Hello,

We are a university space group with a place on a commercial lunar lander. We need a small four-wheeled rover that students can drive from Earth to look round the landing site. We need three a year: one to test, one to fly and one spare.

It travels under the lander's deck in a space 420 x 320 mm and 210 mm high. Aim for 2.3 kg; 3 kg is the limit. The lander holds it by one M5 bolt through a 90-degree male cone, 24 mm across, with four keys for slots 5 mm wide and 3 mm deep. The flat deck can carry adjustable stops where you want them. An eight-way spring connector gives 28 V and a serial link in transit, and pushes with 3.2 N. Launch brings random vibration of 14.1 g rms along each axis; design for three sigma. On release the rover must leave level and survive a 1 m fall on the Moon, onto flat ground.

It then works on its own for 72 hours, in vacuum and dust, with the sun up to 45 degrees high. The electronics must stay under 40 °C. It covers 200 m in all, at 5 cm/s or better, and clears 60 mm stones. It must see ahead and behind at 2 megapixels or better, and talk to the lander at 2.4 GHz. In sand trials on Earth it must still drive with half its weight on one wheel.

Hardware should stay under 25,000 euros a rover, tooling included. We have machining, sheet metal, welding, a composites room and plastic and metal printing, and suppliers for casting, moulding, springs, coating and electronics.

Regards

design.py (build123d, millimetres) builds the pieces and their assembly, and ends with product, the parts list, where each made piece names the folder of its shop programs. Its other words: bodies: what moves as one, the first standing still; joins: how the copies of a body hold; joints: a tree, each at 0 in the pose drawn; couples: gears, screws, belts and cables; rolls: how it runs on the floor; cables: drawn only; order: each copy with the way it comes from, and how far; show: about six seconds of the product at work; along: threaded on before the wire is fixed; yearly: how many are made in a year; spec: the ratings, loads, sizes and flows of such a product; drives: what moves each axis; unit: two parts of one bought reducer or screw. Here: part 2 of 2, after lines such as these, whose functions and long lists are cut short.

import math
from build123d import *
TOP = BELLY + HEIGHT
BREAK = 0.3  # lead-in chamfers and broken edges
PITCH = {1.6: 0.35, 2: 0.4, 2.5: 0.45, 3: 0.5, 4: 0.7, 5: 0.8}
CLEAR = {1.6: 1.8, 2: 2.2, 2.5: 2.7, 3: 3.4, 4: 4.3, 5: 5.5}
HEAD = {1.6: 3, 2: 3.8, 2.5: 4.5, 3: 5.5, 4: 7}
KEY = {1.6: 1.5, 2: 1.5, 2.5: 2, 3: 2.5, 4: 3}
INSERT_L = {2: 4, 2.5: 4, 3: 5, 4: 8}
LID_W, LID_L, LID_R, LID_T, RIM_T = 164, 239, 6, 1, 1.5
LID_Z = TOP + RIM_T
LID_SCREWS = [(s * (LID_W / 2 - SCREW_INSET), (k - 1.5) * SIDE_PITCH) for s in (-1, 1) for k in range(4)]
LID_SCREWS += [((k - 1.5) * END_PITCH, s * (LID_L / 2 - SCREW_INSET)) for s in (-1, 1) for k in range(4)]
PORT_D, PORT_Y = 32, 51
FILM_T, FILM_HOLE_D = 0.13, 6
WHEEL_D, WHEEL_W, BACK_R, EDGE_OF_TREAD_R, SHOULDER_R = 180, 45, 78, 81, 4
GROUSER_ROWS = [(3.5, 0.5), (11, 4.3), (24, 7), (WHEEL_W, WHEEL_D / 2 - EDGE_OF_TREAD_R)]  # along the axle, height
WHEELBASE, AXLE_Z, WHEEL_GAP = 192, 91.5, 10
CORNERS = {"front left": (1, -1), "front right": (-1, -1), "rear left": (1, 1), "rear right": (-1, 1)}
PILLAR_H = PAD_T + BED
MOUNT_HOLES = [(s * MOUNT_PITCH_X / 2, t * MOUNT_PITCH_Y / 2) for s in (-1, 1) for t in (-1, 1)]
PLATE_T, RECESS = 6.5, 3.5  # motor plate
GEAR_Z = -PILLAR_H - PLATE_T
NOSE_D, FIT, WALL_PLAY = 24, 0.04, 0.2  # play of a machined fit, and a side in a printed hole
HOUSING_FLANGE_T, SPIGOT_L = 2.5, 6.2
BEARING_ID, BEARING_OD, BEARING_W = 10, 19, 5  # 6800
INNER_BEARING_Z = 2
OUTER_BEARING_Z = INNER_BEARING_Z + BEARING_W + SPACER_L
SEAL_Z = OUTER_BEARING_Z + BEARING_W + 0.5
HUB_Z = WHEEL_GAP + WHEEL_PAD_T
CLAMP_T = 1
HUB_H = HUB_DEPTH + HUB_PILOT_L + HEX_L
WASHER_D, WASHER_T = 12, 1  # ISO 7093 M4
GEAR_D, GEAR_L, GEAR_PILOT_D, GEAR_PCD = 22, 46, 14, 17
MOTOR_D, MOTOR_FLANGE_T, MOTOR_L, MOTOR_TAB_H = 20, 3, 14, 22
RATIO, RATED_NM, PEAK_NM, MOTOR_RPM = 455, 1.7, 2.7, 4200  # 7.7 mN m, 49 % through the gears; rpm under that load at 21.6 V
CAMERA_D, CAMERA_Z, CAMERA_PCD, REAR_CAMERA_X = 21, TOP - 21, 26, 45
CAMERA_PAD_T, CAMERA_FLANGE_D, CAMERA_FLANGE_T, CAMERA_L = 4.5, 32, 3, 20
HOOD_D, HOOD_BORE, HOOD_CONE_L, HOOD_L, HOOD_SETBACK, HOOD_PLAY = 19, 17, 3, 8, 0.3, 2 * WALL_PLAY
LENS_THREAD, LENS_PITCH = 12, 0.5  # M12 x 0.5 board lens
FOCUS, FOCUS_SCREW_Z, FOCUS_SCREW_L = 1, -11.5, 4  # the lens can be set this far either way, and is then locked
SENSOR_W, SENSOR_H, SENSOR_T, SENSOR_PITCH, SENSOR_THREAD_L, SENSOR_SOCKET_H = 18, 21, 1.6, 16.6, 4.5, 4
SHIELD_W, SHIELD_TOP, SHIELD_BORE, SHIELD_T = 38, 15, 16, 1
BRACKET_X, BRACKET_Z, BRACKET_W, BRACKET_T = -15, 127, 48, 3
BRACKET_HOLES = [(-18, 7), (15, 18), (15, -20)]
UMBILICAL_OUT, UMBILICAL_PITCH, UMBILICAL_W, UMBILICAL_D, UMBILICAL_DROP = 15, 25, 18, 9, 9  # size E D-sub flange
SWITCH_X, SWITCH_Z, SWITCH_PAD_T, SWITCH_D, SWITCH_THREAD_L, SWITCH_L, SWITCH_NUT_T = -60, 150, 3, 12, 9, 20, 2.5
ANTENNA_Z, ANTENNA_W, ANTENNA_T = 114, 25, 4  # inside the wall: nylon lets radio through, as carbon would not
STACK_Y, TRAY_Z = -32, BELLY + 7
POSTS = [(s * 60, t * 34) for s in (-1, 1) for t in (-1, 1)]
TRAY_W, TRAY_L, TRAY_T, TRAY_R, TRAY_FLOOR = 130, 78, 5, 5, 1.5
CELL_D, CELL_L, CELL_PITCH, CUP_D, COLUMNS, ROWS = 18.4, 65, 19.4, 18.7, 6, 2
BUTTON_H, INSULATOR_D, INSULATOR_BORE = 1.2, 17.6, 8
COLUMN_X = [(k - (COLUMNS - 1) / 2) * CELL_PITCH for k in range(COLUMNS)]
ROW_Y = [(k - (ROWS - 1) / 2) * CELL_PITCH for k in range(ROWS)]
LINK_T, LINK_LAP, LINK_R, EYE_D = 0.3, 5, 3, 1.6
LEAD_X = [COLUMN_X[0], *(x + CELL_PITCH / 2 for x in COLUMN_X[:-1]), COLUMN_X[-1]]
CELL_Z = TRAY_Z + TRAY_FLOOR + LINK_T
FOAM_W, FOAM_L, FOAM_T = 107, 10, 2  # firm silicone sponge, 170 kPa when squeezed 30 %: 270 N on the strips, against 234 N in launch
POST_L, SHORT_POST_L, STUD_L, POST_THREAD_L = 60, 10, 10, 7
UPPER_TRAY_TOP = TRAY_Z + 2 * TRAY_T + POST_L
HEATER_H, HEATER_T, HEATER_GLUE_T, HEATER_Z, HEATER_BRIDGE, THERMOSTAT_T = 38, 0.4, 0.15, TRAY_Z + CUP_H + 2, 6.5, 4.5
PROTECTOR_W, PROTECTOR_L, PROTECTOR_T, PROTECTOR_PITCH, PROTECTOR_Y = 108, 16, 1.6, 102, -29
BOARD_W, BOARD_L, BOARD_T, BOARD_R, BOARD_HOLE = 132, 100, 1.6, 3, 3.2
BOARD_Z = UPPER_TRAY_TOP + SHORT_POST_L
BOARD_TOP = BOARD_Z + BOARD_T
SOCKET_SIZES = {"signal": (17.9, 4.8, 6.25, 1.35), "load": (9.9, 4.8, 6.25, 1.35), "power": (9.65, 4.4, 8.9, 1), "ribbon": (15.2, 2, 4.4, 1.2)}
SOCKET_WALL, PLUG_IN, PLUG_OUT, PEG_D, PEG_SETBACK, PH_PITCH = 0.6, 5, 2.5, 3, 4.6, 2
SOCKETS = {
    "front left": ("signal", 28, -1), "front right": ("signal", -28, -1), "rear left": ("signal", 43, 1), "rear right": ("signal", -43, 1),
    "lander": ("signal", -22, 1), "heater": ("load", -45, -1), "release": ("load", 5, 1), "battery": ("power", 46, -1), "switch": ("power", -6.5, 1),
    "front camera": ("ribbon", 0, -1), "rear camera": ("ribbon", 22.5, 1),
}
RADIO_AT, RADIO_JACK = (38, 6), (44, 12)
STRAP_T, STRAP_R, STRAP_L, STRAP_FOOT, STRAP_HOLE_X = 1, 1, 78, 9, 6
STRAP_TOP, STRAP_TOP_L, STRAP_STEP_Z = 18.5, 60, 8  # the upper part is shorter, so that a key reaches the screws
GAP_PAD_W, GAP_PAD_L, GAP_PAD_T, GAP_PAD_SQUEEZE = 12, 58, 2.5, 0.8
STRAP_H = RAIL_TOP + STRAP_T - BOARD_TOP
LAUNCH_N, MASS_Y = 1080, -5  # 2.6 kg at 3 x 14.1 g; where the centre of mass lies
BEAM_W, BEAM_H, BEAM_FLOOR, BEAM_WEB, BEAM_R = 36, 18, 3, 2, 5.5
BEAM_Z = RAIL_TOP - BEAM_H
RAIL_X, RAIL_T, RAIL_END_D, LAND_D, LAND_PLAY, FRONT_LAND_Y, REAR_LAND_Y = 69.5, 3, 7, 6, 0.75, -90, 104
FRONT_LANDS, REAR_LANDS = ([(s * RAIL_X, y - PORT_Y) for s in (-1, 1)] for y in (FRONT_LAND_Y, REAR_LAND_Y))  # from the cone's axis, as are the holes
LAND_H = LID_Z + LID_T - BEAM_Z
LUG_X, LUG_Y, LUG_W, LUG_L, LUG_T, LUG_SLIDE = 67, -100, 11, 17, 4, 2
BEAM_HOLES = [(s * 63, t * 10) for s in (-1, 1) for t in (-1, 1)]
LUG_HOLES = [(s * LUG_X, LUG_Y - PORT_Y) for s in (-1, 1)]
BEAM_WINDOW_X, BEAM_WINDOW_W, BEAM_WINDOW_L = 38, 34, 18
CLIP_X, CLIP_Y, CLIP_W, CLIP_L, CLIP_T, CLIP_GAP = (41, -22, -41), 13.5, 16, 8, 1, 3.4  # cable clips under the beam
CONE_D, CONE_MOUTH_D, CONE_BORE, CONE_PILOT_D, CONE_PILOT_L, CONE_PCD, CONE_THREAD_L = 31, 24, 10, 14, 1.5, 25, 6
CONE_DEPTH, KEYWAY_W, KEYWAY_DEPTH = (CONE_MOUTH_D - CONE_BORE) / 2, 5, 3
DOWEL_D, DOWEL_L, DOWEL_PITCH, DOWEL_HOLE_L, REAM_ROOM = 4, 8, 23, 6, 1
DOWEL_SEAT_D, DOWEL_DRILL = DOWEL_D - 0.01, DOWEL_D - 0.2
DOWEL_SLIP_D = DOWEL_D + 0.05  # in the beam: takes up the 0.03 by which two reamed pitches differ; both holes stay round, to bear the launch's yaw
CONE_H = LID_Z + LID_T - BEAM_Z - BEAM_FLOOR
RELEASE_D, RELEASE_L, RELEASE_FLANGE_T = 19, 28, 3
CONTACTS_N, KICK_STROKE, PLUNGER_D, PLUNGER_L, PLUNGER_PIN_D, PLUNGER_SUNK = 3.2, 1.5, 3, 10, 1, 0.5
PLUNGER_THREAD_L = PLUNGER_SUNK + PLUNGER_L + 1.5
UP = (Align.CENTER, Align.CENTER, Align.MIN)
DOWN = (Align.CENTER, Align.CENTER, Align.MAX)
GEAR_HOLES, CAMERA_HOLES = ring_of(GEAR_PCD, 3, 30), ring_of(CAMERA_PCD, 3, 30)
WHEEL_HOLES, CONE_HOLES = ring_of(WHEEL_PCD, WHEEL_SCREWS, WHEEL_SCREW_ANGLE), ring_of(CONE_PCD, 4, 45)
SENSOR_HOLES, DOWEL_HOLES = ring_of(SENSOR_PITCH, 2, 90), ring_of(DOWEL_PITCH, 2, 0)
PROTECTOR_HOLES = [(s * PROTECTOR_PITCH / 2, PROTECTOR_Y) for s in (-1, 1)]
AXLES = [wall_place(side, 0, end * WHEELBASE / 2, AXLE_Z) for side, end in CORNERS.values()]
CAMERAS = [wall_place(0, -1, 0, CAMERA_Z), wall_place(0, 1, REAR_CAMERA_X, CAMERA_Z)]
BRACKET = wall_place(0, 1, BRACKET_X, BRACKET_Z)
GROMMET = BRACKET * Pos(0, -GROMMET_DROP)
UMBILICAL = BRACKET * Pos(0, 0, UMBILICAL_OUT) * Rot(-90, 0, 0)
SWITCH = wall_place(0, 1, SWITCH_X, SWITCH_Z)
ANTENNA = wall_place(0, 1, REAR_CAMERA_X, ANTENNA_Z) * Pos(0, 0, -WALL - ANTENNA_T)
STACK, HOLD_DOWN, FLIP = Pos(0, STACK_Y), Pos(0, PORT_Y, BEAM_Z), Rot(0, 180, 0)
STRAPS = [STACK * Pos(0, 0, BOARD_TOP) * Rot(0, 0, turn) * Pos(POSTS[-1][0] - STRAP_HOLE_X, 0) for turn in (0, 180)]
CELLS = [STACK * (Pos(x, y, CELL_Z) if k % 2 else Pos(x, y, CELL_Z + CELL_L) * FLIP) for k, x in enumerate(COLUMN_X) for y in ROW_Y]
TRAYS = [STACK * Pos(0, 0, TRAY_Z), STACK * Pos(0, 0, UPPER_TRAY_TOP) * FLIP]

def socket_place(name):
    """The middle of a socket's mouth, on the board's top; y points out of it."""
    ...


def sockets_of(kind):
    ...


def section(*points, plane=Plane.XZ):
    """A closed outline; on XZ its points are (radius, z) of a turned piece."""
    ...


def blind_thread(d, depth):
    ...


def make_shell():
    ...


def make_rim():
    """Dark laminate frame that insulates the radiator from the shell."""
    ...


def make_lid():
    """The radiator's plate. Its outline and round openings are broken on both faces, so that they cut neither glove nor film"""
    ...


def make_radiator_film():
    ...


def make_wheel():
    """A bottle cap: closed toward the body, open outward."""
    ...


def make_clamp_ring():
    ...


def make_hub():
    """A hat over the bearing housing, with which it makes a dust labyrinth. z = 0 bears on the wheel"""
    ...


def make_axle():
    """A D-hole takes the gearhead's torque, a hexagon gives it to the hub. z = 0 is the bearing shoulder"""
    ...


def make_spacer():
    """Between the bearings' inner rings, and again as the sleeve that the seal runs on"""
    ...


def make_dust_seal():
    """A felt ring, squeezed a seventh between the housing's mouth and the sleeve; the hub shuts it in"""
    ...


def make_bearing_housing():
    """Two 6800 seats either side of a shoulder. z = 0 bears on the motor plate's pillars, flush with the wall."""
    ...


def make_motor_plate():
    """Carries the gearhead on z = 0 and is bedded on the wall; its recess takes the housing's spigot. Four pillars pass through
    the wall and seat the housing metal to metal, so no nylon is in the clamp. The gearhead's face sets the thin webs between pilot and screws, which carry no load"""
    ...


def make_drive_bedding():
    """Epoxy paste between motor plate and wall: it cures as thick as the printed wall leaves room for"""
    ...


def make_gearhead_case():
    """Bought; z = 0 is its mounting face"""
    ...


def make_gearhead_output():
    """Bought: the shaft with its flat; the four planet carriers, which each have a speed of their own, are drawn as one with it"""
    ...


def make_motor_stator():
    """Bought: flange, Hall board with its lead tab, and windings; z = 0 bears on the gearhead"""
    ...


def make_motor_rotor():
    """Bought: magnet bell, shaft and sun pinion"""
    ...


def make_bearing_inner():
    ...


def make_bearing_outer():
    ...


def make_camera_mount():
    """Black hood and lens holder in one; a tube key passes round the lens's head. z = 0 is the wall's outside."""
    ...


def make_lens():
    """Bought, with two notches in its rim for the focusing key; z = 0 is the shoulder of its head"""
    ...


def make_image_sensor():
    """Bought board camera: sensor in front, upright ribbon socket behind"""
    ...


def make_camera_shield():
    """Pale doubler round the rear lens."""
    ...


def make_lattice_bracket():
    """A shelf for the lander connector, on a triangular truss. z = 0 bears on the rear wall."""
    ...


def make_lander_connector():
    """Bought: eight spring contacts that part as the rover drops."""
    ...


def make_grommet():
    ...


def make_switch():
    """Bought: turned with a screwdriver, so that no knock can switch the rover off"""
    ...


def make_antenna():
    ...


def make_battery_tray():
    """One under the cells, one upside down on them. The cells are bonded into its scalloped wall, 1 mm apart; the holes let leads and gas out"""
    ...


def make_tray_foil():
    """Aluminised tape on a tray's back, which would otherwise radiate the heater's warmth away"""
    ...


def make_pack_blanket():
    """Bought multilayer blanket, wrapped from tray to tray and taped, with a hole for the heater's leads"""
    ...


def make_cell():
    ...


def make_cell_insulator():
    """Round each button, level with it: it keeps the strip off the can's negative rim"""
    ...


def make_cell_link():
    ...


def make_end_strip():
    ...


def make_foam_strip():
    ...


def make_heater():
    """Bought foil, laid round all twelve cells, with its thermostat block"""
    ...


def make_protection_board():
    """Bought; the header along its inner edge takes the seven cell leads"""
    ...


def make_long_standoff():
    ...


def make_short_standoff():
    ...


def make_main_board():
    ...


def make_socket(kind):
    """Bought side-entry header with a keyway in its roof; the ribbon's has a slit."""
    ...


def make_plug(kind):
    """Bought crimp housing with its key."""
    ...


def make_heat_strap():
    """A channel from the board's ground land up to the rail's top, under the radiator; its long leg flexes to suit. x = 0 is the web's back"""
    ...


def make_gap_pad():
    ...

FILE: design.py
# ---------------------------------------------------------------- hold-down

def frame_outline(lugs):
    """Beam, rails and lands from above, with or without the lugs; inside corners suit the cutter."""
    with BuildSketch() as outline:
        Rectangle(2 * RAIL_X, BEAM_W)
        with Locations((0, (FRONT_LAND_Y + REAR_LAND_Y) / 2 - PORT_Y)), GridLocations(2 * RAIL_X, 0, 2, 1):
            Rectangle(RAIL_T, REAR_LAND_Y - FRONT_LAND_Y)
        with Locations(*FRONT_LANDS, *REAR_LANDS):
            Circle(RAIL_END_D / 2)
        if lugs:
            with Locations(*LUG_HOLES):
                SlotOverall(LUG_L, LUG_W, rotation=90)
        offset(amount=BEAM_R)
        offset(amount=-BEAM_R)
    return outline.sketch


def beam_pocket():
    with BuildSketch() as pocket:
        RectangleRounded(2 * RAIL_X - RAIL_T, BEAM_W - 2 * BEAM_WEB, BEAM_R)
    return pocket.sketch


def make_hold_down_beam():
    """An H in one piece: a channel from ledge to ledge, and a rail along each side, whose ends are the lands. The shell hangs on it at six points;
    the lugs' slots let the nylon grow"""
    with BuildPart() as beam:
        extrude(frame_outline(lugs=True), LUG_T)
        extrude(frame_outline(lugs=False), BEAM_H)
        extrude(Pos(0, 0, BEAM_FLOOR) * beam_pocket(), BEAM_H, mode=Mode.SUBTRACT)
        with Locations(*[(x, y, BEAM_H) for x, y in FRONT_LANDS + REAR_LANDS]):
            Cylinder(LAND_D / 2, LAND_H - BEAM_H, align=UP)
        with BuildSketch():
            with GridLocations(2 * BEAM_WINDOW_X, 0, 2, 1):
                SlotOverall(BEAM_WINDOW_W, BEAM_WINDOW_L)
            with Locations(*LUG_HOLES):
                SlotCenterToCenter(LUG_SLIDE, CLEAR[4], rotation=90)
            for d, holes in ((CLEAR[4], BEAM_HOLES), (CLEAR[2.5], CONE_HOLES), (DOWEL_SLIP_D, DOWEL_HOLES)):
                with Locations(*holes):
                    Circle(d / 2)
        extrude(amount=LUG_T, mode=Mode.SUBTRACT)
        with Locations((0, 0, BEAM_FLOOR)):
            CounterSinkHole(CONE_PILOT_D / 2, CONE_PILOT_D / 2 + BREAK, counter_sink_angle=90)
        thread = blind_thread(PLUNGER_D, PLUNGER_THREAD_L)
        with Locations(*[(x, y, LAND_H) for x, y in FRONT_LANDS]):
            add(thread, mode=Mode.SUBTRACT)
    return beam.part


def make_hold_down_cone():
    """Its bore is twice the M5 bolt, which therefore can't cock in it
    as the rover falls. The gap round it vents the shell"""
    outer, pilot, mouth, bore = CONE_D / 2, (CONE_PILOT_D - FIT) / 2, CONE_MOUTH_D / 2, CONE_BORE / 2
    with BuildPart() as cone:
        revolve(section((bore, -CONE_PILOT_L), (pilot - BREAK, -CONE_PILOT_L), (pilot, BREAK - CONE_PILOT_L), (pilot, 0), (outer, 0), (outer, CONE_H - BREAK),
                        (outer - BREAK, CONE_H), (mouth, CONE_H), (bore, CONE_H - CONE_DEPTH)), Axis.Z)
        with Locations((0, 0, CONE_H)), PolarLocations(0, 2, angular_range=180):
            Box(CONE_D + 2, KEYWAY_W, KEYWAY_DEPTH, align=DOWN, mode=Mode.SUBTRACT)
        thread = blind_thread(2.5, CONE_THREAD_L)
        with Locations(*[Pos(*at) * FLIP for at in CONE_HOLES]):
            add(thread, mode=Mode.SUBTRACT)
        with Locations(*DOWEL_HOLES):
            Cylinder(DOWEL_SEAT_D / 2, DOWEL_HOLE_L, align=UP, mode=Mode.SUBTRACT)
            Cylinder(DOWEL_DRILL / 2, DOWEL_HOLE_L + REAM_ROOM, align=UP, mode=Mode.SUBTRACT)
    return cone.part


def make_cone_dowel():
    """ISO 2338."""
    with BuildPart() as dowel:
        Cylinder(DOWEL_D / 2, DOWEL_L, align=UP)
        chamfer(dowel.edges().filter_by(GeomType.CIRCLE), DOWEL_D / 10)
    return dowel.part


def make_kick_off_plunger():
    """Bought, with its pin out; z = 0 is the slotted face of its threaded body"""
    with BuildPart() as plunger:
        Cylinder(PLUNGER_D / 2, PLUNGER_L, align=DOWN)
        Box(PLUNGER_D, 0.5, 0.5, align=DOWN, mode=Mode.SUBTRACT)
        with Locations((0, 0, PLUNGER_SUNK + KICK_STROKE)):
            Cylinder(PLUNGER_PIN_D / 2, PLUNGER_L / 2, align=DOWN)
        fillet(plunger.edges().sort_by(Axis.Z)[-1], PLUNGER_PIN_D / 3)
    return plunger.part


def make_release_nut():
    """Bought: a fuse wire lets its split nut go"""
    with BuildPart() as nut:
        Cylinder(RELEASE_D / 2, RELEASE_L, align=DOWN)
        Cylinder(CONE_D / 2, RELEASE_FLANGE_T, align=DOWN)
        Cylinder((CONE_PILOT_D - FIT) / 2, BEAM_FLOOR - CONE_PILOT_L - 0.3, align=UP)
        Hole(5 / 2, 10)
        with Locations(*CONE_HOLES):
            Hole(CLEAR[2.5] / 2, RELEASE_FLANGE_T)
    return nut.part


def make_cable_clip():
    """Bought; wires slip in past the lip at its side. z = 0 is stuck to the beam"""
    half, t, low = CLIP_W / 2, CLIP_T, -2 * CLIP_T - CLIP_GAP
    with BuildPart() as clip:
        extrude(section((-half, 0), (half, 0), (half, -t), (t - half, -t), (t - half, low + t), (half - 2 * t, low + t), (half - t, -2 * t), (half, low + t), (half, low), (-half, low)), CLIP_L / 2, both=True)
    return clip.part


# ---------------------------------------------------------------- standard parts

def make_screw(d, length):
    """ISO 4762."""
    with BuildPart() as screw:
        Cylinder(HEAD[d] / 2, d, align=UP)
        chamfer(screw.edges().sort_by(Axis.Z)[-1], d / 10)
        Cylinder(d / 2, length, align=DOWN)
        with BuildSketch(Plane.XY.offset(d)):
            RegularPolygon(KEY[d] / 2, 6, major_radius=False)
        extrude(amount=-0.55 * d, mode=Mode.SUBTRACT)
    return screw.part


def make_camera_screw():
    """Countersunk M1.6 x 8; z = 0 is the top of its head."""
    head = HEAD[1.6] / 2
    with BuildPart() as screw:
        revolve(section((0, 0), (head, 0), (1.6 / 2, 1.6 / 2 - head), (1.6 / 2, -8), (0, -8)), Axis.Z)
        with BuildSketch():
            RegularPolygon(0.9 / 2, 6, major_radius=False)
        extrude(amount=-1.2, mode=Mode.SUBTRACT)
    return screw.part


def make_focus_screw():
    """As ISO 4026, with a nylon tip that spares the lens's thread."""
    with BuildPart() as screw:
        Cylinder(2 / 2, FOCUS_SCREW_L, align=DOWN)
        chamfer(screw.edges().sort_by(Axis.Z)[0], 0.25)
        with BuildSketch():
            RegularPolygon(0.9 / 2, 6, major_radius=False)
        extrude(amount=-1.5, mode=Mode.SUBTRACT)
    return screw.part


def make_insert(d):
    with BuildPart() as insert:
        Cylinder((d + 1) / 2, INSERT_L[d], align=DOWN)
        Hole(d / 2)
    return insert.part


def make_nut(d, across_flats, height):
    with BuildPart() as nut:
        with BuildSketch():
            RegularPolygon(across_flats / 2, 6, major_radius=False)
            Circle(d / 2, mode=Mode.SUBTRACT)
        extrude(amount=height)
    return nut.part


def make_washer():
    with BuildPart() as washer:
        Cylinder(WASHER_D / 2, WASHER_T, align=UP)
        Hole(CLEAR[4] / 2)
    return washer.part


def on_axles(z, holes=((0, 0),)):
    return [axle * Pos(x, y, z) for axle in AXLES for x, y in holes]


def on_cameras(z, holes=((0, 0),)):
    return [camera * Pos(x, y, z) for camera in CAMERAS for x, y in holes]


if __name__ == "__main__":
    wheel, hub, clamp_ring, axle, spacer = make_wheel(), make_hub(), make_clamp_ring(), make_axle(), make_spacer()
    housing, motor_plate, bedding, dust_seal = make_bearing_housing(), make_motor_plate(), make_drive_bedding(), make_dust_seal()
    case, output, stator, rotor = make_gearhead_case(), make_gearhead_output(), make_motor_stator(), make_motor_rotor()
    inner, outer, washer = make_bearing_inner(), make_bearing_outer(), make_washer()
    mount, lens, focus_screw, sensor, clip = make_camera_mount(), make_lens(), make_focus_screw(), make_image_sensor(), make_cable_clip()
    tray, cell, link, strip, foam = make_battery_tray(), make_cell(), make_cell_link(), make_end_strip(), make_foam_strip()
    long_post, short_post, strap, gap_pad = make_long_standoff(), make_short_standoff(), make_heat_strap(), make_gap_pad()
    socket = {kind: make_socket(kind) for kind in SOCKET_SIZES}
    plug = {kind: make_plug(kind) for kind in ("signal", "load", "power")}
    insert = {d: make_insert(d) for d in INSERT_L}
    screw = {size: make_screw(*size) for size in ((1.6, 5), (1.6, 8), (2, 6), (2.5, 6), (2.5, 8), (2.5, 10), (3, 8), (4, 8), (4, 10))}
    insulator, foil, camera_screw, dowel, plunger = make_cell_insulator(), make_tray_foil(), make_camera_screw(), make_cone_dowel(), make_kick_off_plunger()
    ears = [(s * UMBILICAL_PITCH / 2, 0) for s in (-1, 1)]
    assembly = Compound(children=[
        Location() * make_shell(),  # Shell-1
        Pos(0, 0, TOP) * make_rim(),  # Rim-1
        Pos(0, 0, LID_Z) * make_lid(),  # Lid-1
        Pos(0, 0, LID_Z + LID_T) * make_radiator_film(),  # Radiator film-1
        *[Pos(x, y, TOP) * insert[2] for x, y in LID_SCREWS],  # Lid insert
        *[Pos(x, y, LID_Z + LID_T) * screw[2, 6] for x, y in LID_SCREWS],  # Lid screw
        *[p * case for p in on_axles(GEAR_Z)],  # Gearhead case
        *[p * output for p in on_axles(GEAR_Z)],  # Gearhead output
        *[p * stator for p in on_axles(GEAR_Z - GEAR_L)],  # Motor stator
        *[p * rotor for p in on_axles(GEAR_Z - GEAR_L)],  # Motor rotor
        *[p * motor_plate for p in on_axles(GEAR_Z)],  # Motor plate
        *[p * bedding for p in on_axles(-PILLAR_H)],  # Drive bedding
        *[p * screw[2, 6] for p in on_axles(-PILLAR_H - RECESS, GEAR_HOLES)],  # Gearhead screw
        *[p * axle for p in on_axles(INNER_BEARING_Z)],  # Axle
        *[p * housing for p in on_axles(0)],  # Bearing housing
        *[p * screw[2.5, 10] for p in on_axles(HOUSING_FLANGE_T, MOUNT_HOLES)],  # Housing screw
        *[p * inner for p in on_axles(INNER_BEARING_Z) + on_axles(OUTER_BEARING_Z)],  # Bearing inner ring
        *[p * outer for p in on_axles(INNER_BEARING_Z) + on_axles(OUTER_BEARING_Z)],  # Bearing outer ring
        *[p * spacer for p in on_axles(INNER_BEARING_Z + BEARING_W) + on_axles(OUTER_BEARING_Z + BEARING_W)],  # Spacer
        *[p * dust_seal for p in on_axles(SEAL_Z)],  # Dust seal
        *[p * hub for p in on_axles(HUB_Z)],  # Hub
        *[p * wheel for p in on_axles(WHEEL_GAP)],  # Wheel
        *[p * clamp_ring for p in on_axles(WHEEL_GAP - CLAMP_T)],  # Clamp ring
        *[p * FLIP * screw[2.5, 8] for p in on_axles(WHEEL_GAP - CLAMP_T, WHEEL_HOLES)],  # Wheel screw
        *[p * washer for p in on_axles(HUB_Z + HUB_H)],  # Hub washer
        *[p * screw[4, 8] for p in on_axles(HUB_Z + HUB_H + WASHER_T)],  # Hub screw
        *[p * mount for p in on_cameras(0)],  # Camera mount
        *[p * lens for p in on_cameras(FOCUS - HOOD_L)],  # Lens
        *[p * Pos(LENS_THREAD / 2 + FOCUS_SCREW_L, 0) * Rot(0, 90, 0) * focus_screw for p in on_cameras(FOCUS_SCREW_Z)],  # Focus screw
        *[p * sensor for p in on_cameras(-CAMERA_L)],  # Image sensor
        *[p * FLIP * screw[1.6, 5] for p in on_cameras(-CAMERA_L - SENSOR_T, SENSOR_HOLES)],  # Sensor screw
        *[CAMERAS[0] * Pos(*at) * camera_screw for at in CAMERA_HOLES],  # Camera screw
        *[CAMERAS[1] * Pos(*at, SHIELD_T) * screw[1.6, 8] for at in CAMERA_HOLES],  # Shield screw
        CAMERAS[1] * make_camera_shield(),  # Camera shield-1
        BRACKET * make_lattice_bracket(),  # Lattice bracket-1
        *[BRACKET * Pos(*at) * insert[2.5] for at in BRACKET_HOLES],  # Bracket insert
        *[BRACKET * Pos(*at, BRACKET_T) * screw[2.5, 6] for at in BRACKET_HOLES],  # Bracket screw
        UMBILICAL * make_lander_connector(),  # Lander connector-1
        *[UMBILICAL * Pos(*at, 1) * screw[2.5, 6] for at in ears],  # Connector screw
        *[UMBILICAL * Pos(*at) * insert[2.5] for at in ears],  # Connector insert
        GROMMET * make_grommet(),  # Grommet-1
        SWITCH * make_switch(),  # Isolating switch-1
        SWITCH * Pos(0, 0, -SWITCH_PAD_T) * FLIP * make_nut(SWITCH_D, 14, SWITCH_NUT_T),  # Switch nut-1
        ANTENNA * make_antenna(),  # Antenna-1
        *[STACK * Pos(*at, TRAY_Z) * insert[3] for at in POSTS],  # Floor insert
        *[p * tray for p in TRAYS],  # Battery tray
        *[p * Pos(0, 0, -FILM_T) * foil for p in TRAYS],  # Tray foil
        *[p * cell for p in CELLS],  # Cell
        *[p * Pos(0, 0, CELL_L - BUTTON_H) * insulator for p in CELLS],  # Cell insulator
        *[STACK * Pos(x + CELL_PITCH / 2, 0, CELL_Z + CELL_L if k % 2 else CELL_Z - LINK_T) * link for k, x in enumerate(COLUMN_X[:-1])],  # Cell link
        *[STACK * Pos(x, 0, CELL_Z + CELL_L) * strip for x in (COLUMN_X[0], COLUMN_X[-1])],  # End strip
        *[STACK * Pos(0, y, UPPER_TRAY_TOP - TRAY_FLOOR - FOAM_T) * foam for y in ROW_Y],  # Foam strip
        STACK * Pos(0, 0, HEATER_Z) * make_heater(),  # Heater-1
        STACK * Pos(0, 0, TRAY_Z + TRAY_T) * make_pack_blanket(),  # Pack blanket-1
        *[STACK * Pos(*at, TRAY_Z + TRAY_T) * long_post for at in POSTS],  # Long standoff
        *[STACK * Pos(*at, UPPER_TRAY_TOP) * short_post for at in POSTS],  # Short standoff
        STACK * Pos(0, PROTECTOR_Y, UPPER_TRAY_TOP) * make_protection_board(),  # Protection board-1
        *[STACK * Pos(*at, UPPER_TRAY_TOP + PROTECTOR_T) * screw[2, 6] for at in PROTECTOR_HOLES],  # Protection screw
        STACK * Pos(0, 0, BOARD_Z) * make_main_board(),  # Main board-1
        *[p * socket["signal"] for p in sockets_of("signal")],  # Signal socket
        *[p * socket["load"] for p in sockets_of("load")],  # Load socket
        *[p * socket["power"] for p in sockets_of("power")],  # Power socket
        *[p * socket["ribbon"] for p in sockets_of("ribbon")],  # Ribbon socket
        *[p * plug["signal"] for p in sockets_of("signal")],  # Signal plug
        *[p * plug["load"] for p in sockets_of("load")],  # Load plug
        *[p * plug["power"] for p in sockets_of("power")],  # Power plug
        *[p * strap for p in STRAPS],  # Heat strap
        *[p * Pos(STRAP_TOP - GAP_PAD_W / 2, 0, STRAP_H - GAP_PAD_SQUEEZE / 2) * gap_pad for p in STRAPS],  # Gap pad
        *[STACK * Pos(*at, BOARD_TOP + STRAP_T) * screw[3, 8] for at in POSTS],  # Board screw
        *[HOLD_DOWN * Pos(*at) * insert[4] for at in BEAM_HOLES + LUG_HOLES],  # Ledge insert
        HOLD_DOWN * make_hold_down_beam(),  # Hold-down beam-1
        HOLD_DOWN * Pos(0, 0, BEAM_FLOOR) * make_hold_down_cone(),  # Hold-down cone-1
        *[HOLD_DOWN * Pos(*at) * dowel for at in DOWEL_HOLES],  # Cone dowel
        HOLD_DOWN * Pos(*FRONT_LANDS[0], LAND_H - PLUNGER_SUNK) * plunger,  # Right plunger-1
        HOLD_DOWN * Pos(*FRONT_LANDS[1], LAND_H - PLUNGER_SUNK) * plunger,  # Left plunger-1
        HOLD_DOWN * make_release_nut(),  # Release nut-1
        *[HOLD_DOWN * Pos(*at, -RELEASE_FLANGE_T) * FLIP * screw[2.5, 10] for at in CONE_HOLES],  # Release screw
        *[HOLD_DOWN * Pos(x, CLIP_Y) * clip for x in CLIP_X],  # Cable clip
        *[HOLD_DOWN * Pos(*at, BEAM_FLOOR) * screw[4, 10] for at in BEAM_HOLES],  # Beam screw
        *[HOLD_DOWN * Pos(*at, LUG_T) * screw[4, 10] for at in LUG_HOLES],  # Lug screw
    ])


# ---------------------------------------------------------------- the product

def at(place, x=0, y=0, z=0):
    return [round(v, 3) for v in (place * Pos(x, y, z)).position]


def toward(place, x=0, y=0, z=0):
    return [round(v, 5) for v in (place * Pos(x, y, z)).position - place.position]


def copies(name, count, batch=0):
    return [f"{name}-{batch * count + k}" for k in range(1, count + 1)]


def put(names, way=(0, 0, 1), travel=130):
    return {"put": [names] if isinstance(names, str) else names, "from": list(way), "travel": travel}


def thread(male, d, start, end, pitch=None):
    return {"male": male, "d": d, "pitch": pitch or PITCH[d], "from": list(start), "to": list(end)}


def made(folder, material, finish, **more):
    return {"folder": folder, "material": material, "finish": finish, **more}


def bought(name, material, finish, grams, **more):
    return {"bought": name, "material": material, "finish": finish, "grams": grams, **more}


def cap_screw(d, length, finish="stainless steel"):
    return {"bought": f"ISO4762 M{d}x{length}", "finish": finish}


def standoff_entry(length, grams):
    threads = [thread(True, 3, (0, 0, 0), (0, 0, -STUD_L)), thread(False, 3, (0, 0, length), (0, 0, length - POST_THREAD_L))]
    return bought(f"hex standoff M3 x {length}, male-female, {STUD_L} mm stud", "aluminium 6061-T6", "aluminium", grams, threads=threads)


def plunger_entry(newtons):
    return bought(f"spring plunger M{PLUNGER_D} x {PLUNGER_L}, {round(newtons, 2)} N over {KICK_STROKE} mm", "stainless steel 304", "stainless steel", 0.4,
                  threads=[thread(True, PLUNGER_D, (0, 0, 0), (0, 0, -PLUNGER_L))])

def drive_steps(k, name):
    """The gearmotor goes in from inside, the bearing housing from outside, and four screws join them through the wall."""
    n, place = k + 1, AXLES[k]
    out, inward, side, end = toward(place, z=1), toward(place, z=-1), *CORNERS[name]
    bearing = lambda i: [f"Bearing inner ring-{i}", f"Bearing outer ring-{i}"]
    return [
        {"group": f"{name} drive", "steps": [
            {"put": [f"Gearhead case-{n}", f"Gearhead output-{n}", f"Motor stator-{n}", f"Motor rotor-{n}"]}, put(f"Motor plate-{n}", out, 20),
            put(copies("Gearhead screw", 3, k), out, 20), put(f"Drive bedding-{n}", out, 20)]},
        {"put": [f"@{name} drive"], "path": [toward(place, z=-16), [0, 0, 32], [-side * 14, -end * 7, 0], [0, 0, 90]]},
        {"group": f"{name} housing", "steps": [
            {"put": [f"Bearing housing-{n}"]}, put(bearing(n), inward, 15), put(f"Spacer-{n}", out, 20), put(bearing(n + 4), out, 15),
            put(f"Axle-{n}", inward, 35), put(f"Spacer-{n + 4}", out, 15), put(f"Dust seal-{n}", out, 15)]},
        put(f"@{name} housing", out, 20), put(copies("Housing screw", 4, k), out, 25),
    ]


def wheel_steps(k, name):
    n, out, inward = k + 1, toward(AXLES[k], z=1), toward(AXLES[k], z=-1)
    return [
        {"group": f"{name} wheel", "steps": [{"put": [f"Hub-{n}"]}, put(f"Wheel-{n}", inward, 50), put(f"Clamp ring-{n}", inward, 10), put(copies("Wheel screw", 4, k), inward, 15)]},
        put(f"@{name} wheel", out, 40), put(f"Hub washer-{n}", out, 40), put(f"Hub screw-{n}", out, 45),
    ]


def camera_steps(k, name):
    n, out, inward = k + 1, toward(CAMERAS[k], z=1), toward(CAMERAS[k], z=-1)
    return [
        {"group": name, "steps": [{"put": [f"Camera mount-{n}"]}, put(f"Image sensor-{n}", inward, 10), put(copies("Sensor screw", 2, k), inward, 12), put(f"Lens-{n}", out, 20),
                                  put(f"Focus screw-{n}", toward(CAMERAS[k], x=1), 15)]},
        {"put": [f"@{name}"], "path": [toward(CAMERAS[k], z=-20), [0, 0, 50]]},
    ]


def connector_copies(part):
    """Socket name -> its copy of that part ("socket" or "plug")."""
    kinds = [kind for kind, _, _ in SOCKETS.values()]
    return {name: f"{kind.capitalize()} {part}-{kinds[:k + 1].count(kind)}" for k, (name, kind) in enumerate(zip(SOCKETS, kinds)) if (kind, part) != ("ribbon", "plug")}


def cable(d, finish, *stations):
    return {"d": d, "finish": finish, "through": [["chassis", list(point), list(way)] for point, way in stations]}


def from_plug(name, across=0):
    """A wire's place in its plug. across turns with the socket: it runs toward +x at the front edge and -x at the rear, from a PH plug's pin 1 on."""
    kind, place = SOCKETS[name][0], socket_place(name)
    return at(place, -across, 0 if kind == "ribbon" else PLUG_OUT, SOCKET_SIZES[kind][1] / 2), toward(place, y=1)


def dives(name, radius, across=0):
    """Out of the plug and down past the board's edge."""
    (x, y, z), way = from_plug(name, across)
    return [((x, y, z), way), ((x, y + way[1] * radius, z - radius), (0, 0, -1))]


def clipped(name, clip, across, place, loop=0):
    """Out of a rear plug, through a loop that lets it be pulled, and through a clip under the beam."""
    x, z = CLIP_X[clip] + place, BEAM_Z - CLIP_T - CLIP_GAP / 2
    return [*dives(name, 10, across), (((SOCKETS[name][1] - across + 2 * x) / 3, PORT_Y - 10, z - 13 - loop), (0, 1, 0)),
            *[((x, PORT_Y + CLIP_Y + end * CLIP_L / 2, z), (0, 1, 0)) for end in (-1, 1)]]


def motor_leads(k, name):
    """Three phase wires (pins 1 to 3) and the five-core Hall lead (4 to 8), side by side from the plug to the motor's tab."""
    side, end = CORNERS[name]
    leads = []
    for d, colour, across in ((1.1, "red", -7), (1.1, "black", -5), (1.1, "white", -3), (2, "blue", 3)):
        tab = (at(AXLES[k], 0.6 * across, MOTOR_TAB_H, GEAR_Z - GEAR_L - MOTOR_FLANGE_T + 1.5), toward(AXLES[k], y=-1))
        front = [*dives(name, 10, across), ((SOCKETS[name][1] + across + 6 * side, -WHEELBASE / 2 - 4, 135), (0, 0, -1))]
        leads.append(cable(d, f"{colour} plastic", *(front if end < 0 else clipped(name, 1 - side, across, -0.7 * across - 1)), tab))
    return leads


def pair(route):
    """A red and a black wire side by side."""
    return [cable(1.5, f"{colour} plastic", *route(across)) for colour, across in (("red", -1.25), ("black", 1.25))]


def battery_route(across):
    x, edge, z = SOCKETS["battery"][1], STACK_Y - BOARD_L / 2 - PLUG_OUT, UPPER_TRAY_TOP + 3
    return [from_plug("battery", across), ((x - 6 + across, edge - 9, BOARD_Z - 1), (-1, 0, -1)), ((x - 12 + across, edge, z), (0, 1, 0)),
            ((x - 12 + across, STACK_Y + PROTECTOR_Y - PROTECTOR_L / 2, z), (0, 1, 0))]


def switch_route(across):
    return [*clipped("switch", 1, across, -across - 4, loop=8), (at(SWITCH, 3 * across, 0, -SWITCH_L), toward(SWITCH, z=1))]


def heater_route(across):
    """The heater is on pins 1 and 2, its thermistor on 3 and 4."""
    return [*dives("heater", 8, across - PH_PITCH), *[((LEAD_X[1] + across, STACK_Y + ROW_Y[0] - HEATER_BRIDGE - THERMOSTAT_T - out, HEATER_Z + HEATER_H / 2), (0, 1, 0)) for out in (6, 0)]]


def release_route(across):
    return [*dives("release", 8, across), ((-across, PORT_Y - 10, BEAM_Z - RELEASE_L - 11), (0, 1, 0)), (at(HOLD_DOWN, -across, 0, -RELEASE_L), (0, 0, 1))]


def into_camera(k):
    return at(CAMERAS[k], z=-CAMERA_L - SENSOR_T - SENSOR_SOCKET_H), toward(CAMERAS[k], z=1)


def cell_lead(k):
    """Tap k of the pack, from its strip's eye up through the tray to the protection board."""
    ends = k in (0, COLUMNS)
    x, y, z, bend = LEAD_X[k], STACK_Y, UPPER_TRAY_TOP + 4.5, 5
    return cable(1.5 if ends else 0.8, "black plastic" if k == 0 else "red plastic" if ends else "white plastic",
                 ((x, y, CELL_Z if k % 2 else CELL_Z + CELL_L + LINK_T), (0, 0, 1)), ((x, y, z - bend), (0, 0, 1)),
                 ((x, y - bend, z), (0, -1, 0)), ((x, STACK_Y + PROTECTOR_Y + PROTECTOR_L / 2, z), (0, -1, 0)))


GEARMOTOR = f"planetary gearbox {GEAR_D} mm {RATIO}:1 with brushless flat motor 24 V 5 W and 3.3 V Hall sensors"
LASER_AL, BAR_AL, BLACK = "aluminium 5052-H32", "aluminium 6061-T6", "#141414 anodised aluminium"
SOCKET_COPY, PLUG_COPY = connector_copies("socket"), connector_copies("plug")
REAR, DOWNWARD = toward(BRACKET, z=1), (0, 0, -1)
WHEEL_AXES = [toward(place, z=side) for place, (side, _) in zip(AXLES, CORNERS.values())]
WHEEL_SPEED = round(MOTOR_RPM * 6 / RATIO)
KICK_N = round(CONTACTS_N * (UMBILICAL.position.Y - MASS_Y) / (MASS_Y - FRONT_LAND_Y) / len(FRONT_LANDS), 1)
ROLL_N = round(CONTACTS_N * -BRACKET_X / RAIL_X, 1)  # by which the left plunger outdoes the right, as the connector sits right of the middle
BUTTONS_DOWN, BUTTONS_UP = ([n for k in range(first, COLUMNS, 2) for n in copies("Cell insulator", ROWS, k)] for first in (0, 1))

# On the surface, by day: load -> watts when on, share of the time. The 3.3 V converter passes 80 % on.
LOGIC_LOADS = {"processors, idle FPGA, inertial sensor, line driver": (0.13, 1), "radio listening": (0.33, 1), "radio sending": (0.5, 0.1),
               "one camera, FPGA and frame memory": (0.6, 0.1), "Hall sensors": (0.16, 0.01)}
BUS_LOADS = {"four drives at a third of their rating, 220 m": (10, 0.01), "heater": (4, 0.15), "dividers, sleeping drivers": (0.08, 1)}
MEAN_WATTS = round(sum(watts * share for watts, share in LOGIC_LOADS.values()) / 0.8 + sum(watts * share for watts, share in BUS_LOADS.values()), 1)

product = {
    "name": "Lunar micro rover",
    "yearly": 3,  # test, flight and spare
    "pieces": {
        "Shell": made("shell", "PA12", "white paint"),
        "Rim": made("rim", "phenolic laminate", "black plastic"),
        "Lid": made("lid", LASER_AL, "polished aluminium"),
        "Radiator film": made("radiator_film", "PET", "polished aluminium"),  # PET stands for silvered FEP
        "Wheel": made("wheel", "PA12", "#1f1d1a paint"),
        "Hub": made("hub", BAR_AL, BLACK),
        "Clamp ring": made("clamp_ring", BAR_AL, BLACK),
        "Axle": made("axle", "stainless steel 303", "stainless steel"),
        "Spacer": made("spacer", "stainless steel 303", "stainless steel"),
        "Dust seal": made("dust_seal", "felt", "light grey felt"),
        "Bearing housing": made("bearing_housing", BAR_AL, "aluminium"),
        "Motor plate": made("motor_plate", BAR_AL, "aluminium"),
        "Camera mount": made("camera_mount", BAR_AL, BLACK, threads=[
            thread(False, LENS_THREAD, (0, 0, -HOOD_L), (0, 0, -CAMERA_L), LENS_PITCH), thread(False, 2, ((CAMERA_D - HOOD_PLAY) / 2, 0, FOCUS_SCREW_Z), (LENS_THREAD / 2, 0, FOCUS_SCREW_Z)),
            *[thread(False, 1.6, (x, y, -CAMERA_PAD_T), (x, y, -CAMERA_PAD_T - CAMERA_FLANGE_T)) for x, y in CAMERA_HOLES]]),
        "Camera shield": made("camera_shield", LASER_AL, "aluminium"),
        "Lattice bracket": made("lattice_bracket", "PA12", "light grey plastic"),
        "Battery tray": made("battery_tray", "phenolic laminate", "#6b4a2a plastic"),
        "Cell link": made("cell_link", "steel DC01", "nickel"),
        "End strip": made("end_strip", "steel DC01", "nickel"),
        "Cell insulator": made("cell_insulator", "phenolic laminate", "#6b4a2a plastic"),
        "Tray foil": made("tray_foil", "PET", "aluminium"),
        "Foam strip": made("foam_strip", "foam", "dark grey foam"),
        "Main board": made("main_board", "FR4", "green"),
        "Heat strap": made("heat_strap", LASER_AL, "aluminium"),
        "Hold-down beam": made("hold_down_beam", "aluminium 7075-T6", "aluminium"),
        "Hold-down cone": made("hold_down_cone", BAR_AL, BLACK),
        # a bought unit is named by its main material
        "Gearhead case": bought(GEARMOTOR, "stainless steel 304", "stainless steel", 46, threads=[thread(False, 2, (x, y, 0), (x, y, -4)) for x, y in GEAR_HOLES]),
        "Gearhead output": bought(GEARMOTOR, "alloy steel 42CrMo4", "steel", 35),
        "Motor stator": bought(GEARMOTOR, "copper", "copper", 12),
        "Motor rotor": bought(GEARMOTOR, "steel C45", "steel", 10),
        "Drive bedding": bought("structural epoxy paste, vacuum grade", "resin", "grey plastic", 0.2),
        "Bearing inner ring": {"bought": "BEARING 6800"},
        "Bearing outer ring": {"bought": "BEARING 6800"},
        "Lens": bought("camera lens M12 x 0.5, 3.6 mm, with key notches", "glass", "black plastic", 5, threads=[thread(True, LENS_THREAD, (0, 0, 0), (0, 0, -8), LENS_PITCH)]),
        "Image sensor": bought("board camera 1936 x 1456, parallel port, 3.3 V 0.3 W", "FR4", "green plastic", 3),
        "Lander connector": bought(f"spring contact connector, 8-way, 28 V 2 A, {CONTACTS_N} N in all over {KICK_STROKE} mm", "brass C360", "nickel", 7),
        "Grommet": bought("cable grommet 3 x 6 x 1.5", "silicone", "black rubber", 0.3),
        "Isolating switch": bought("rotary switch with screwdriver slot, 28 V 5 A", "PA6", "light grey plastic", 5, threads=[thread(True, SWITCH_D, (0, 0, 0), (0, 0, -SWITCH_THREAD_L), 1)]),
        "Switch nut": bought("panel nut M12 x 1", "brass C360", "nickel", 1.5, threads=[thread(False, SWITCH_D, (0, 0, 0), (0, 0, SWITCH_NUT_T), 1)]),
        "Antenna": bought("patch antenna 2.4 GHz with U.FL lead", "ceramic", "white plastic", 9),
        "Cell": bought("lithium-ion cell 18650, 3.6 V 3.5 Ah", "steel DC01", "#2f6f5a plastic", 47),
        "Heater": bought("polyimide foil heater 24 V 4 W with thermostat, thermal fuse and NTC thermistor", "PET", "#c8801e plastic", 7),  # PET stands for polyimide
        "Pack blanket": bought("multilayer insulation, 10 layers of aluminised polyester", "PET", "gold", 5),
        "Protection board": bought("lithium battery protection board 6S 8 A with balancer and thermistor", "FR4", "blue plastic", 12),
        "Long standoff": standoff_entry(POST_L, 4.3),
        "Short standoff": standoff_entry(SHORT_POST_L, 0.8),
        "Signal socket": bought("JST PH header S8B-PH-K, 2 A", "PA6", "white plastic", 0.6),
        "Load socket": bought("JST PH header S4B-PH-K, 2 A", "PA6", "white plastic", 0.3),
        "Power socket": bought("Molex Micro-Fit header 43650-0200, 5 A", "PA6", "black plastic", 0.6),
        "Ribbon socket": bought("ribbon connector FH12-24S-0.5SH", "PA6", "#d8c8a0 plastic", 0.3),
        "Signal plug": bought("JST PH plug PHR-8, 2 A", "PA6", "white plastic", 0.6),
        "Load plug": bought("JST PH plug PHR-4, 2 A", "PA6", "white plastic", 0.3),
        "Power plug": bought("Molex Micro-Fit plug 43645-0200, 5 A", "PA6", "black plastic", 0.6),
        "Gap pad": bought(f"self-adhesive thermal gap pad {GAP_PAD_L} x {GAP_PAD_W} x {GAP_PAD_T}, very soft", "silicone", "#d98a9a rubber", 3.4),
        "Release nut": bought("fuse-wire release nut M5, 24 V 1.2 A", "titanium grade 2", "steel", 40),
        "Cable clip": bought("self-adhesive cable clip 16 x 8", "PA6", "white plastic", 0.4),
        "Right plunger": plunger_entry(KICK_N - ROLL_N / 2),
        "Left plunger": plunger_entry(KICK_N + ROLL_N / 2),
        "Cone dowel": {"bought": f"ISO2338 {DOWEL_D}x{DOWEL_L}"},
        "Lid insert": {"bought": "INSERT M2x4"},
        "Bracket insert": {"bought": "INSERT M2.5x4"},
        "Connector insert": {"bought": "INSERT M2.5x4"},
        "Floor insert": {"bought": "INSERT M3x5"},
        "Ledge insert": {"bought": "INSERT M4x8"},
        "Lid screw": cap_screw(2, 6),
        "Gearhead screw": cap_screw(2, 6),
        "Protection screw": cap_screw(2, 6),
        "Housing screw": cap_screw(2.5, 10),
        "Release screw": cap_screw(2.5, 10),
        "Wheel screw": cap_screw(2.5, 8),
        "Bracket screw": cap_screw(2.5, 6),
        "Connector screw": cap_screw(2.5, 6),
        "Hub screw": cap_screw(4, 8, "blackened steel"),
        "Sensor screw": cap_screw(1.6, 5, "blackened steel"),
        "Camera screw": bought("countersunk socket screw M1.6 x 8", "stainless steel 304", "stainless steel", 0.1, threads=[thread(True, 1.6, (0, 0, -1.2), (0, 0, -8))]),
        "Shield screw": cap_screw(1.6, 8, "blackened steel"),
        "Board screw": cap_screw(3, 8),
        "Beam screw": cap_screw(4, 10),
        "Lug screw": cap_screw(4, 10),
        "Focus screw": bought(f"set screw M2 x {FOCUS_SCREW_L} with nylon tip", "stainless steel 304", "blackened steel", 0.1, threads=[thread(True, 2, (0, 0, 0), (0, 0, -FOCUS_SCREW_L))]),
        "Hub washer": bought("large washer ISO 7093 M4", "stainless steel 304", "blackened steel", 0.8),
    },
    "bodies": {
        "chassis": ["Shell-1"],
        **{f"{name} wheel": [f"{piece}-{k + 1}" for piece in ("Wheel", "Hub", "Clamp ring", "Axle", "Hub washer", "Hub screw", "Gearhead output")]
           + [f"{piece}-{k + n}" for piece in ("Spacer", "Bearing inner ring") for n in (1, 5)] + copies("Wheel screw", 4, k) for k, name in enumerate(CORNERS)},
        **{f"{name} rotor": [f"Motor rotor-{k + 1}"] for k, name in enumerate(CORNERS)},
    },
    "joins": [  # every screw and nut but the focus screws also gets vacuum-grade thread locker
        # the inserts are knurled and melted in
        *[[insert, "Shell-1", "press"] for insert in copies("Lid insert", 16) + copies("Bracket insert", 3) + copies("Floor insert", 4) + copies("Ledge insert", 6)],
        *[[insert, "Lattice bracket-1", "press"] for insert in copies("Connector insert", 2)],
        *[[f"Bearing outer ring-{n + 4}", f"Bearing housing-{n}", "press"] for n in range(1, 5)],
        *[[f"Drive bedding-{n}", other, "glue"] for n in range(1, 5) for other in (f"Motor plate-{n}", "Shell-1")],
        *[[dowel, "Hold-down cone-1", "press"] for dowel in copies("Cone dowel", 2)],
        *[[f"Dust seal-{n}", f"Bearing housing-{n}", "press"] for n in range(1, 5)],
        # spot welds, made from one side
        *[[f"Cell link-{k + 1}", f"Cell-{ROWS * k + n + 1}", "weld"] for k in range(COLUMNS - 1) for n in range(2 * ROWS)],
        *[[f"End strip-{n}", cell, "weld"] for n, column in ((1, 0), (2, COLUMNS - 1)) for cell in copies("Cell", ROWS, column)],
        *[[f"Cell-{n}", other, "glue"] for n in range(1, len(CELLS) + 1) for other in (f"Cell insulator-{n}", "Heater-1", *copies("Battery tray", 2))],
        *[[f"Battery tray-{n}", wrap, "glue"] for n in (1, 2) for wrap in (f"Tray foil-{n}", "Pack blanket-1")],
        *[[strip, "Battery tray-2", "glue"] for strip in copies("Foam strip", ROWS)],
        *[[f"Gap pad-{n}", f"Heat strap-{n}", "glue"] for n in (1, 2)],
        *[[socket, "Main board-1", "solder"] for socket in SOCKET_COPY.values()],
        *[[plug, SOCKET_COPY[name], "press"] for name, plug in PLUG_COPY.items()],  # held by their contacts and lock ramps
        *[[clip, "Hold-down beam-1", "glue"] for clip in copies("Cable clip", len(CLIP_X))],
        ["Radiator film-1", "Lid-1", "glue"], ["Antenna-1", "Shell-1", "glue"], ["Grommet-1", "Shell-1", "snap"],
    ],
    "joints": [
        *[{"name": name, "type": "hinge", "on": "chassis", "moves": f"{name} wheel", "at": at(place, z=WHEEL_GAP + WHEEL_W / 2), "axis": axis} for name, place, axis in zip(CORNERS, AXLES, WHEEL_AXES)],
        *[{"name": f"{name} motor", "type": "hinge", "on": "chassis", "moves": f"{name} rotor", "at": at(place, z=GEAR_Z - GEAR_L), "axis": axis} for name, place, axis in zip(CORNERS, AXLES, WHEEL_AXES)],
    ],
    "couples": [{"follows": f"{name} motor", "drive": name, "ratio": RATIO, "between": [f"Motor rotor-{k + 1}", f"Gearhead output-{k + 1}"], "unit": True} for k, name in enumerate(CORNERS)],
    "drives": [{"joint": name, "by": [f"Motor stator-{k + 1}", f"Motor rotor-{k + 1}"], "rated": RATED_NM, "peak": PEAK_NM, "speed": WHEEL_SPEED, "brake": False} for k, name in enumerate(CORNERS)],
    "rolls": {"along": [0, -1, 0], "wheels": [[name, f"Wheel-{k + 1}"] for k, name in enumerate(CORNERS)]},
    # Rails
    #   pack, 21.6 V (25.2 full), 7 Ah, 3.7 A with all on: cells > protection board > battery lead > 5 A fuse > switch lead > isolating switch > battery switch > diode > bus
    #     a loop through the lander connector holds the battery switch open in storage and launch (13 uA); the watchdog closes it before the release, and it stays closed once the loop parts
    #   lander, 28 V, 2 A, in transit: lander connector > lander lead > 3 A fuse > diode > bus; the same lead carries the RS-422 link, with a TVS array on each pair at the board's socket
    #   charger on the board, 24.6 V, 0.25 A, from the lander's or a bench's 28 V: charger > isolating switch > fuse > protection board > cells
    #   motor rail, bus voltage, 2.1 A: a high-side switch that the watchdog opens; off the lander the isolating switch cuts it too
    #     what braking motors return can't pass the diodes; a TVS on the bus takes it
    #   3.3 V, 0.8 A at most: step-down converter on the bus, for processors, FPGA, frame memory, radio, cameras and, through a switch, the Hall sensors
    # Loads
    #   each motor, 0.35 A rated, 0.53 A at peak torque, where the processor limits it by its shunt: its own three-phase driver; three phase wires and a Hall lead in one plug
    #   each camera: the FPGA and its frame memory, by its ribbon. Antenna: the radio module, by the coax
    #   heater, 0.17 A, and its thermistor: a low-side switch and the watchdog, by the heater lead
    #   release nut, 1.2 A: a switch in each wire, supply side by the watchdog and return by the processor, by the release lead
    "cables": [
        *[lead for k, name in enumerate(CORNERS) for lead in motor_leads(k, name)],
        *[cell_lead(k) for k in range(COLUMNS + 1)],
        *[wire for route in (battery_route, switch_route, heater_route, release_route) for wire in pair(route)],
        cable(1.2, "white plastic", *heater_route(3)),  # thermistor, two cores
        cable(3, "yellow plastic", *clipped("lander", 1, 0, 2), ((BRACKET_X + 7, 97, 128), (0, 0.3, -1)),
              (at(GROMMET, z=-4), REAR), (at(GROMMET, z=4), REAR), (at(UMBILICAL, z=-UMBILICAL_DROP), toward(UMBILICAL, z=1))),
        cable(0.3, "#c8801e plastic", from_plug("front camera"), ((0, STACK_Y - BOARD_L / 2 - 8, BOARD_TOP + 5), (0, -1, 0)), into_camera(0)),  # ribbons 12.5 wide, drawn by their thickness
        cable(0.3, "#c8801e plastic", *dives("rear camera", 9), ((SOCKETS["rear camera"][1], PORT_Y, BEAM_Z - 22), (0, 1, 0)), into_camera(1)),
        cable(1.2, "grey plastic", (at(STACK, *RADIO_JACK, BOARD_TOP), (0, 0, 1)), (at(STACK, RADIO_JACK[0] - 4, RADIO_JACK[1] + 7, BOARD_TOP + 8), (-0.4, 1, 0)),
              (at(STACK, 32, BOARD_L / 2 + 2, BOARD_TOP + 8), (0, 1, 0)), (at(STACK, 32, BOARD_L / 2 + 11, BOARD_Z - 2), DOWNWARD),
              *clipped("rear left", 0, 11, -5.8)[2:], ((REAR_CAMERA_X + 3, 88, ANTENNA_Z + 20), (0.1, 0.4, -1)), (at(ANTENNA), REAR)),
    ],
    "order": [
        {"put": ["Shell-1"]}, put(copies("Lid insert", 16), travel=15), put(copies("Floor insert", 4) + copies("Ledge insert", 6)), put(copies("Bracket insert", 3), REAR, 15),
        {"put": ["Antenna-1"], "path": [toward(ANTENNA, z=-20), [0, 0, 90]]},
        *[step for k, name in enumerate(CORNERS) for step in drive_steps(k, name)],
        *[step for k, name in enumerate(("front camera", "rear camera")) for step in camera_steps(k, name)],
        put(copies("Camera screw", 3), toward(CAMERAS[0], z=1), 15), put("Camera shield-1", REAR, 15), put(copies("Shield screw", 3), REAR, 15), put("Grommet-1", REAR, 15),
        put("Isolating switch-1", REAR, 25), {"put": ["Switch nut-1"], "path": [toward(SWITCH, z=-22), [0, 0, 50]]},
        {"group": "bracket", "steps": [{"put": ["Lattice bracket-1"]}, put(copies("Connector insert", 2), toward(UMBILICAL, z=1), 30)]},
        put("@bracket", REAR, 15), put(copies("Bracket screw", 3), REAR, 50),
        put("Lander connector-1", toward(UMBILICAL, z=1), 40), put(copies("Connector screw", 2), toward(UMBILICAL, z=1), 40),
        {"group": "pack base", "steps": [{"put": ["Battery tray-1"]}, put("Tray foil-1", DOWNWARD, 15)]},
        put("@pack base"), put(copies("Long standoff", 4)),
        {"group": "pack", "steps": [
            {"put": copies("Cell", len(CELLS))}, put(BUTTONS_DOWN, DOWNWARD, 15), put(BUTTONS_UP, travel=15), put(["Cell link-1", "Cell link-3", "Cell link-5"], DOWNWARD, 15),
            put(["Cell link-2", "Cell link-4", *copies("End strip", 2)], travel=15), put("Heater-1", travel=60)]},
        put("@pack"), put("Pack blanket-1"),
        {"group": "pack cover", "steps": [
            {"put": ["Battery tray-2"]}, put(copies("Foam strip", ROWS), DOWNWARD, 20), put("Tray foil-2", travel=15), put("Protection board-1", travel=15), put(copies("Protection screw", 2), travel=15)]},
        put("@pack cover", travel=50), put(copies("Short standoff", 4), travel=50),
        {"group": "board", "steps": [{"put": ["Main board-1"]}, put(list(SOCKET_COPY.values()), travel=15)]},
        put("@board", travel=40),
        *[{"put": [plug for name, plug in PLUG_COPY.items() if SOCKETS[name][2] == edge], "path": [[0, edge * (PLUG_IN + 2), 0], [0, 0, 30]]} for edge in (-1, 1)],
        {"group": "cone", "steps": [{"put": ["Hold-down cone-1"]}, put(copies("Cone dowel", 2), DOWNWARD, 15)]},
        {"group": "hold-down", "steps": [
            {"put": ["Hold-down beam-1"]}, put("@cone", travel=25), put("Release nut-1", DOWNWARD, 15), put(copies("Release screw", 4), DOWNWARD, 40),
            put(copies("Cable clip", len(CLIP_X)), DOWNWARD, 15), put(["Right plunger-1", "Left plunger-1"], travel=15)]},
        put("@hold-down", travel=60), put(copies("Beam screw", 4) + copies("Lug screw", 2), travel=40),
        put(copies("Heat strap", 2), travel=40), put(copies("Board screw", 4), travel=40), put(copies("Gap pad", 2), travel=15),
        {"group": "radiator", "steps": [{"put": ["Lid-1"]}, put("Radiator film-1", travel=15)]},
        put("Rim-1", travel=15), put("@radiator", travel=15), put(copies("Lid screw", 16), travel=15),
        *[step for k, name in enumerate(CORNERS) for step in wheel_steps(k, name)],
    ],
    "show": [{"move": {"roll": 290}, "seconds": 3.4, "steady": True}, {"move": {"roll": 0}, "seconds": 3.4, "steady": True}],
    "spec": {
        "grams": 2300, "size": [372, 285, 185], "volts": 21.6, "run_hours": 72, "hot": {"Heater-1": 30},
        "watts": MEAN_WATTS,
        "loads": [  # peak torque; half the Earth weight on one wheel; a quarter of the 1 m lunar fall, as the grouser rolls onto its root; launch
            {"joint": "front left", "newton_metres": PEAK_NM}, {"on": "Wheel-1", "newtons": 12.8, "way": [0, 0, 1], "at": at(AXLES[0], 0, -WHEEL_D / 2, WHEEL_GAP + WHEEL_W)},
            {"on": "Wheel-1", "newtons": 240, "way": [0, 0, 1], "at": at(AXLES[0], 0, -BACK_R - GROUSER_ROWS[1][1], WHEEL_GAP + GROUSER_ROWS[1][0])},
            {"on": "Hold-down cone-1", "newtons": LAUNCH_N, "way": [0, 0, 1]}],
    },
}
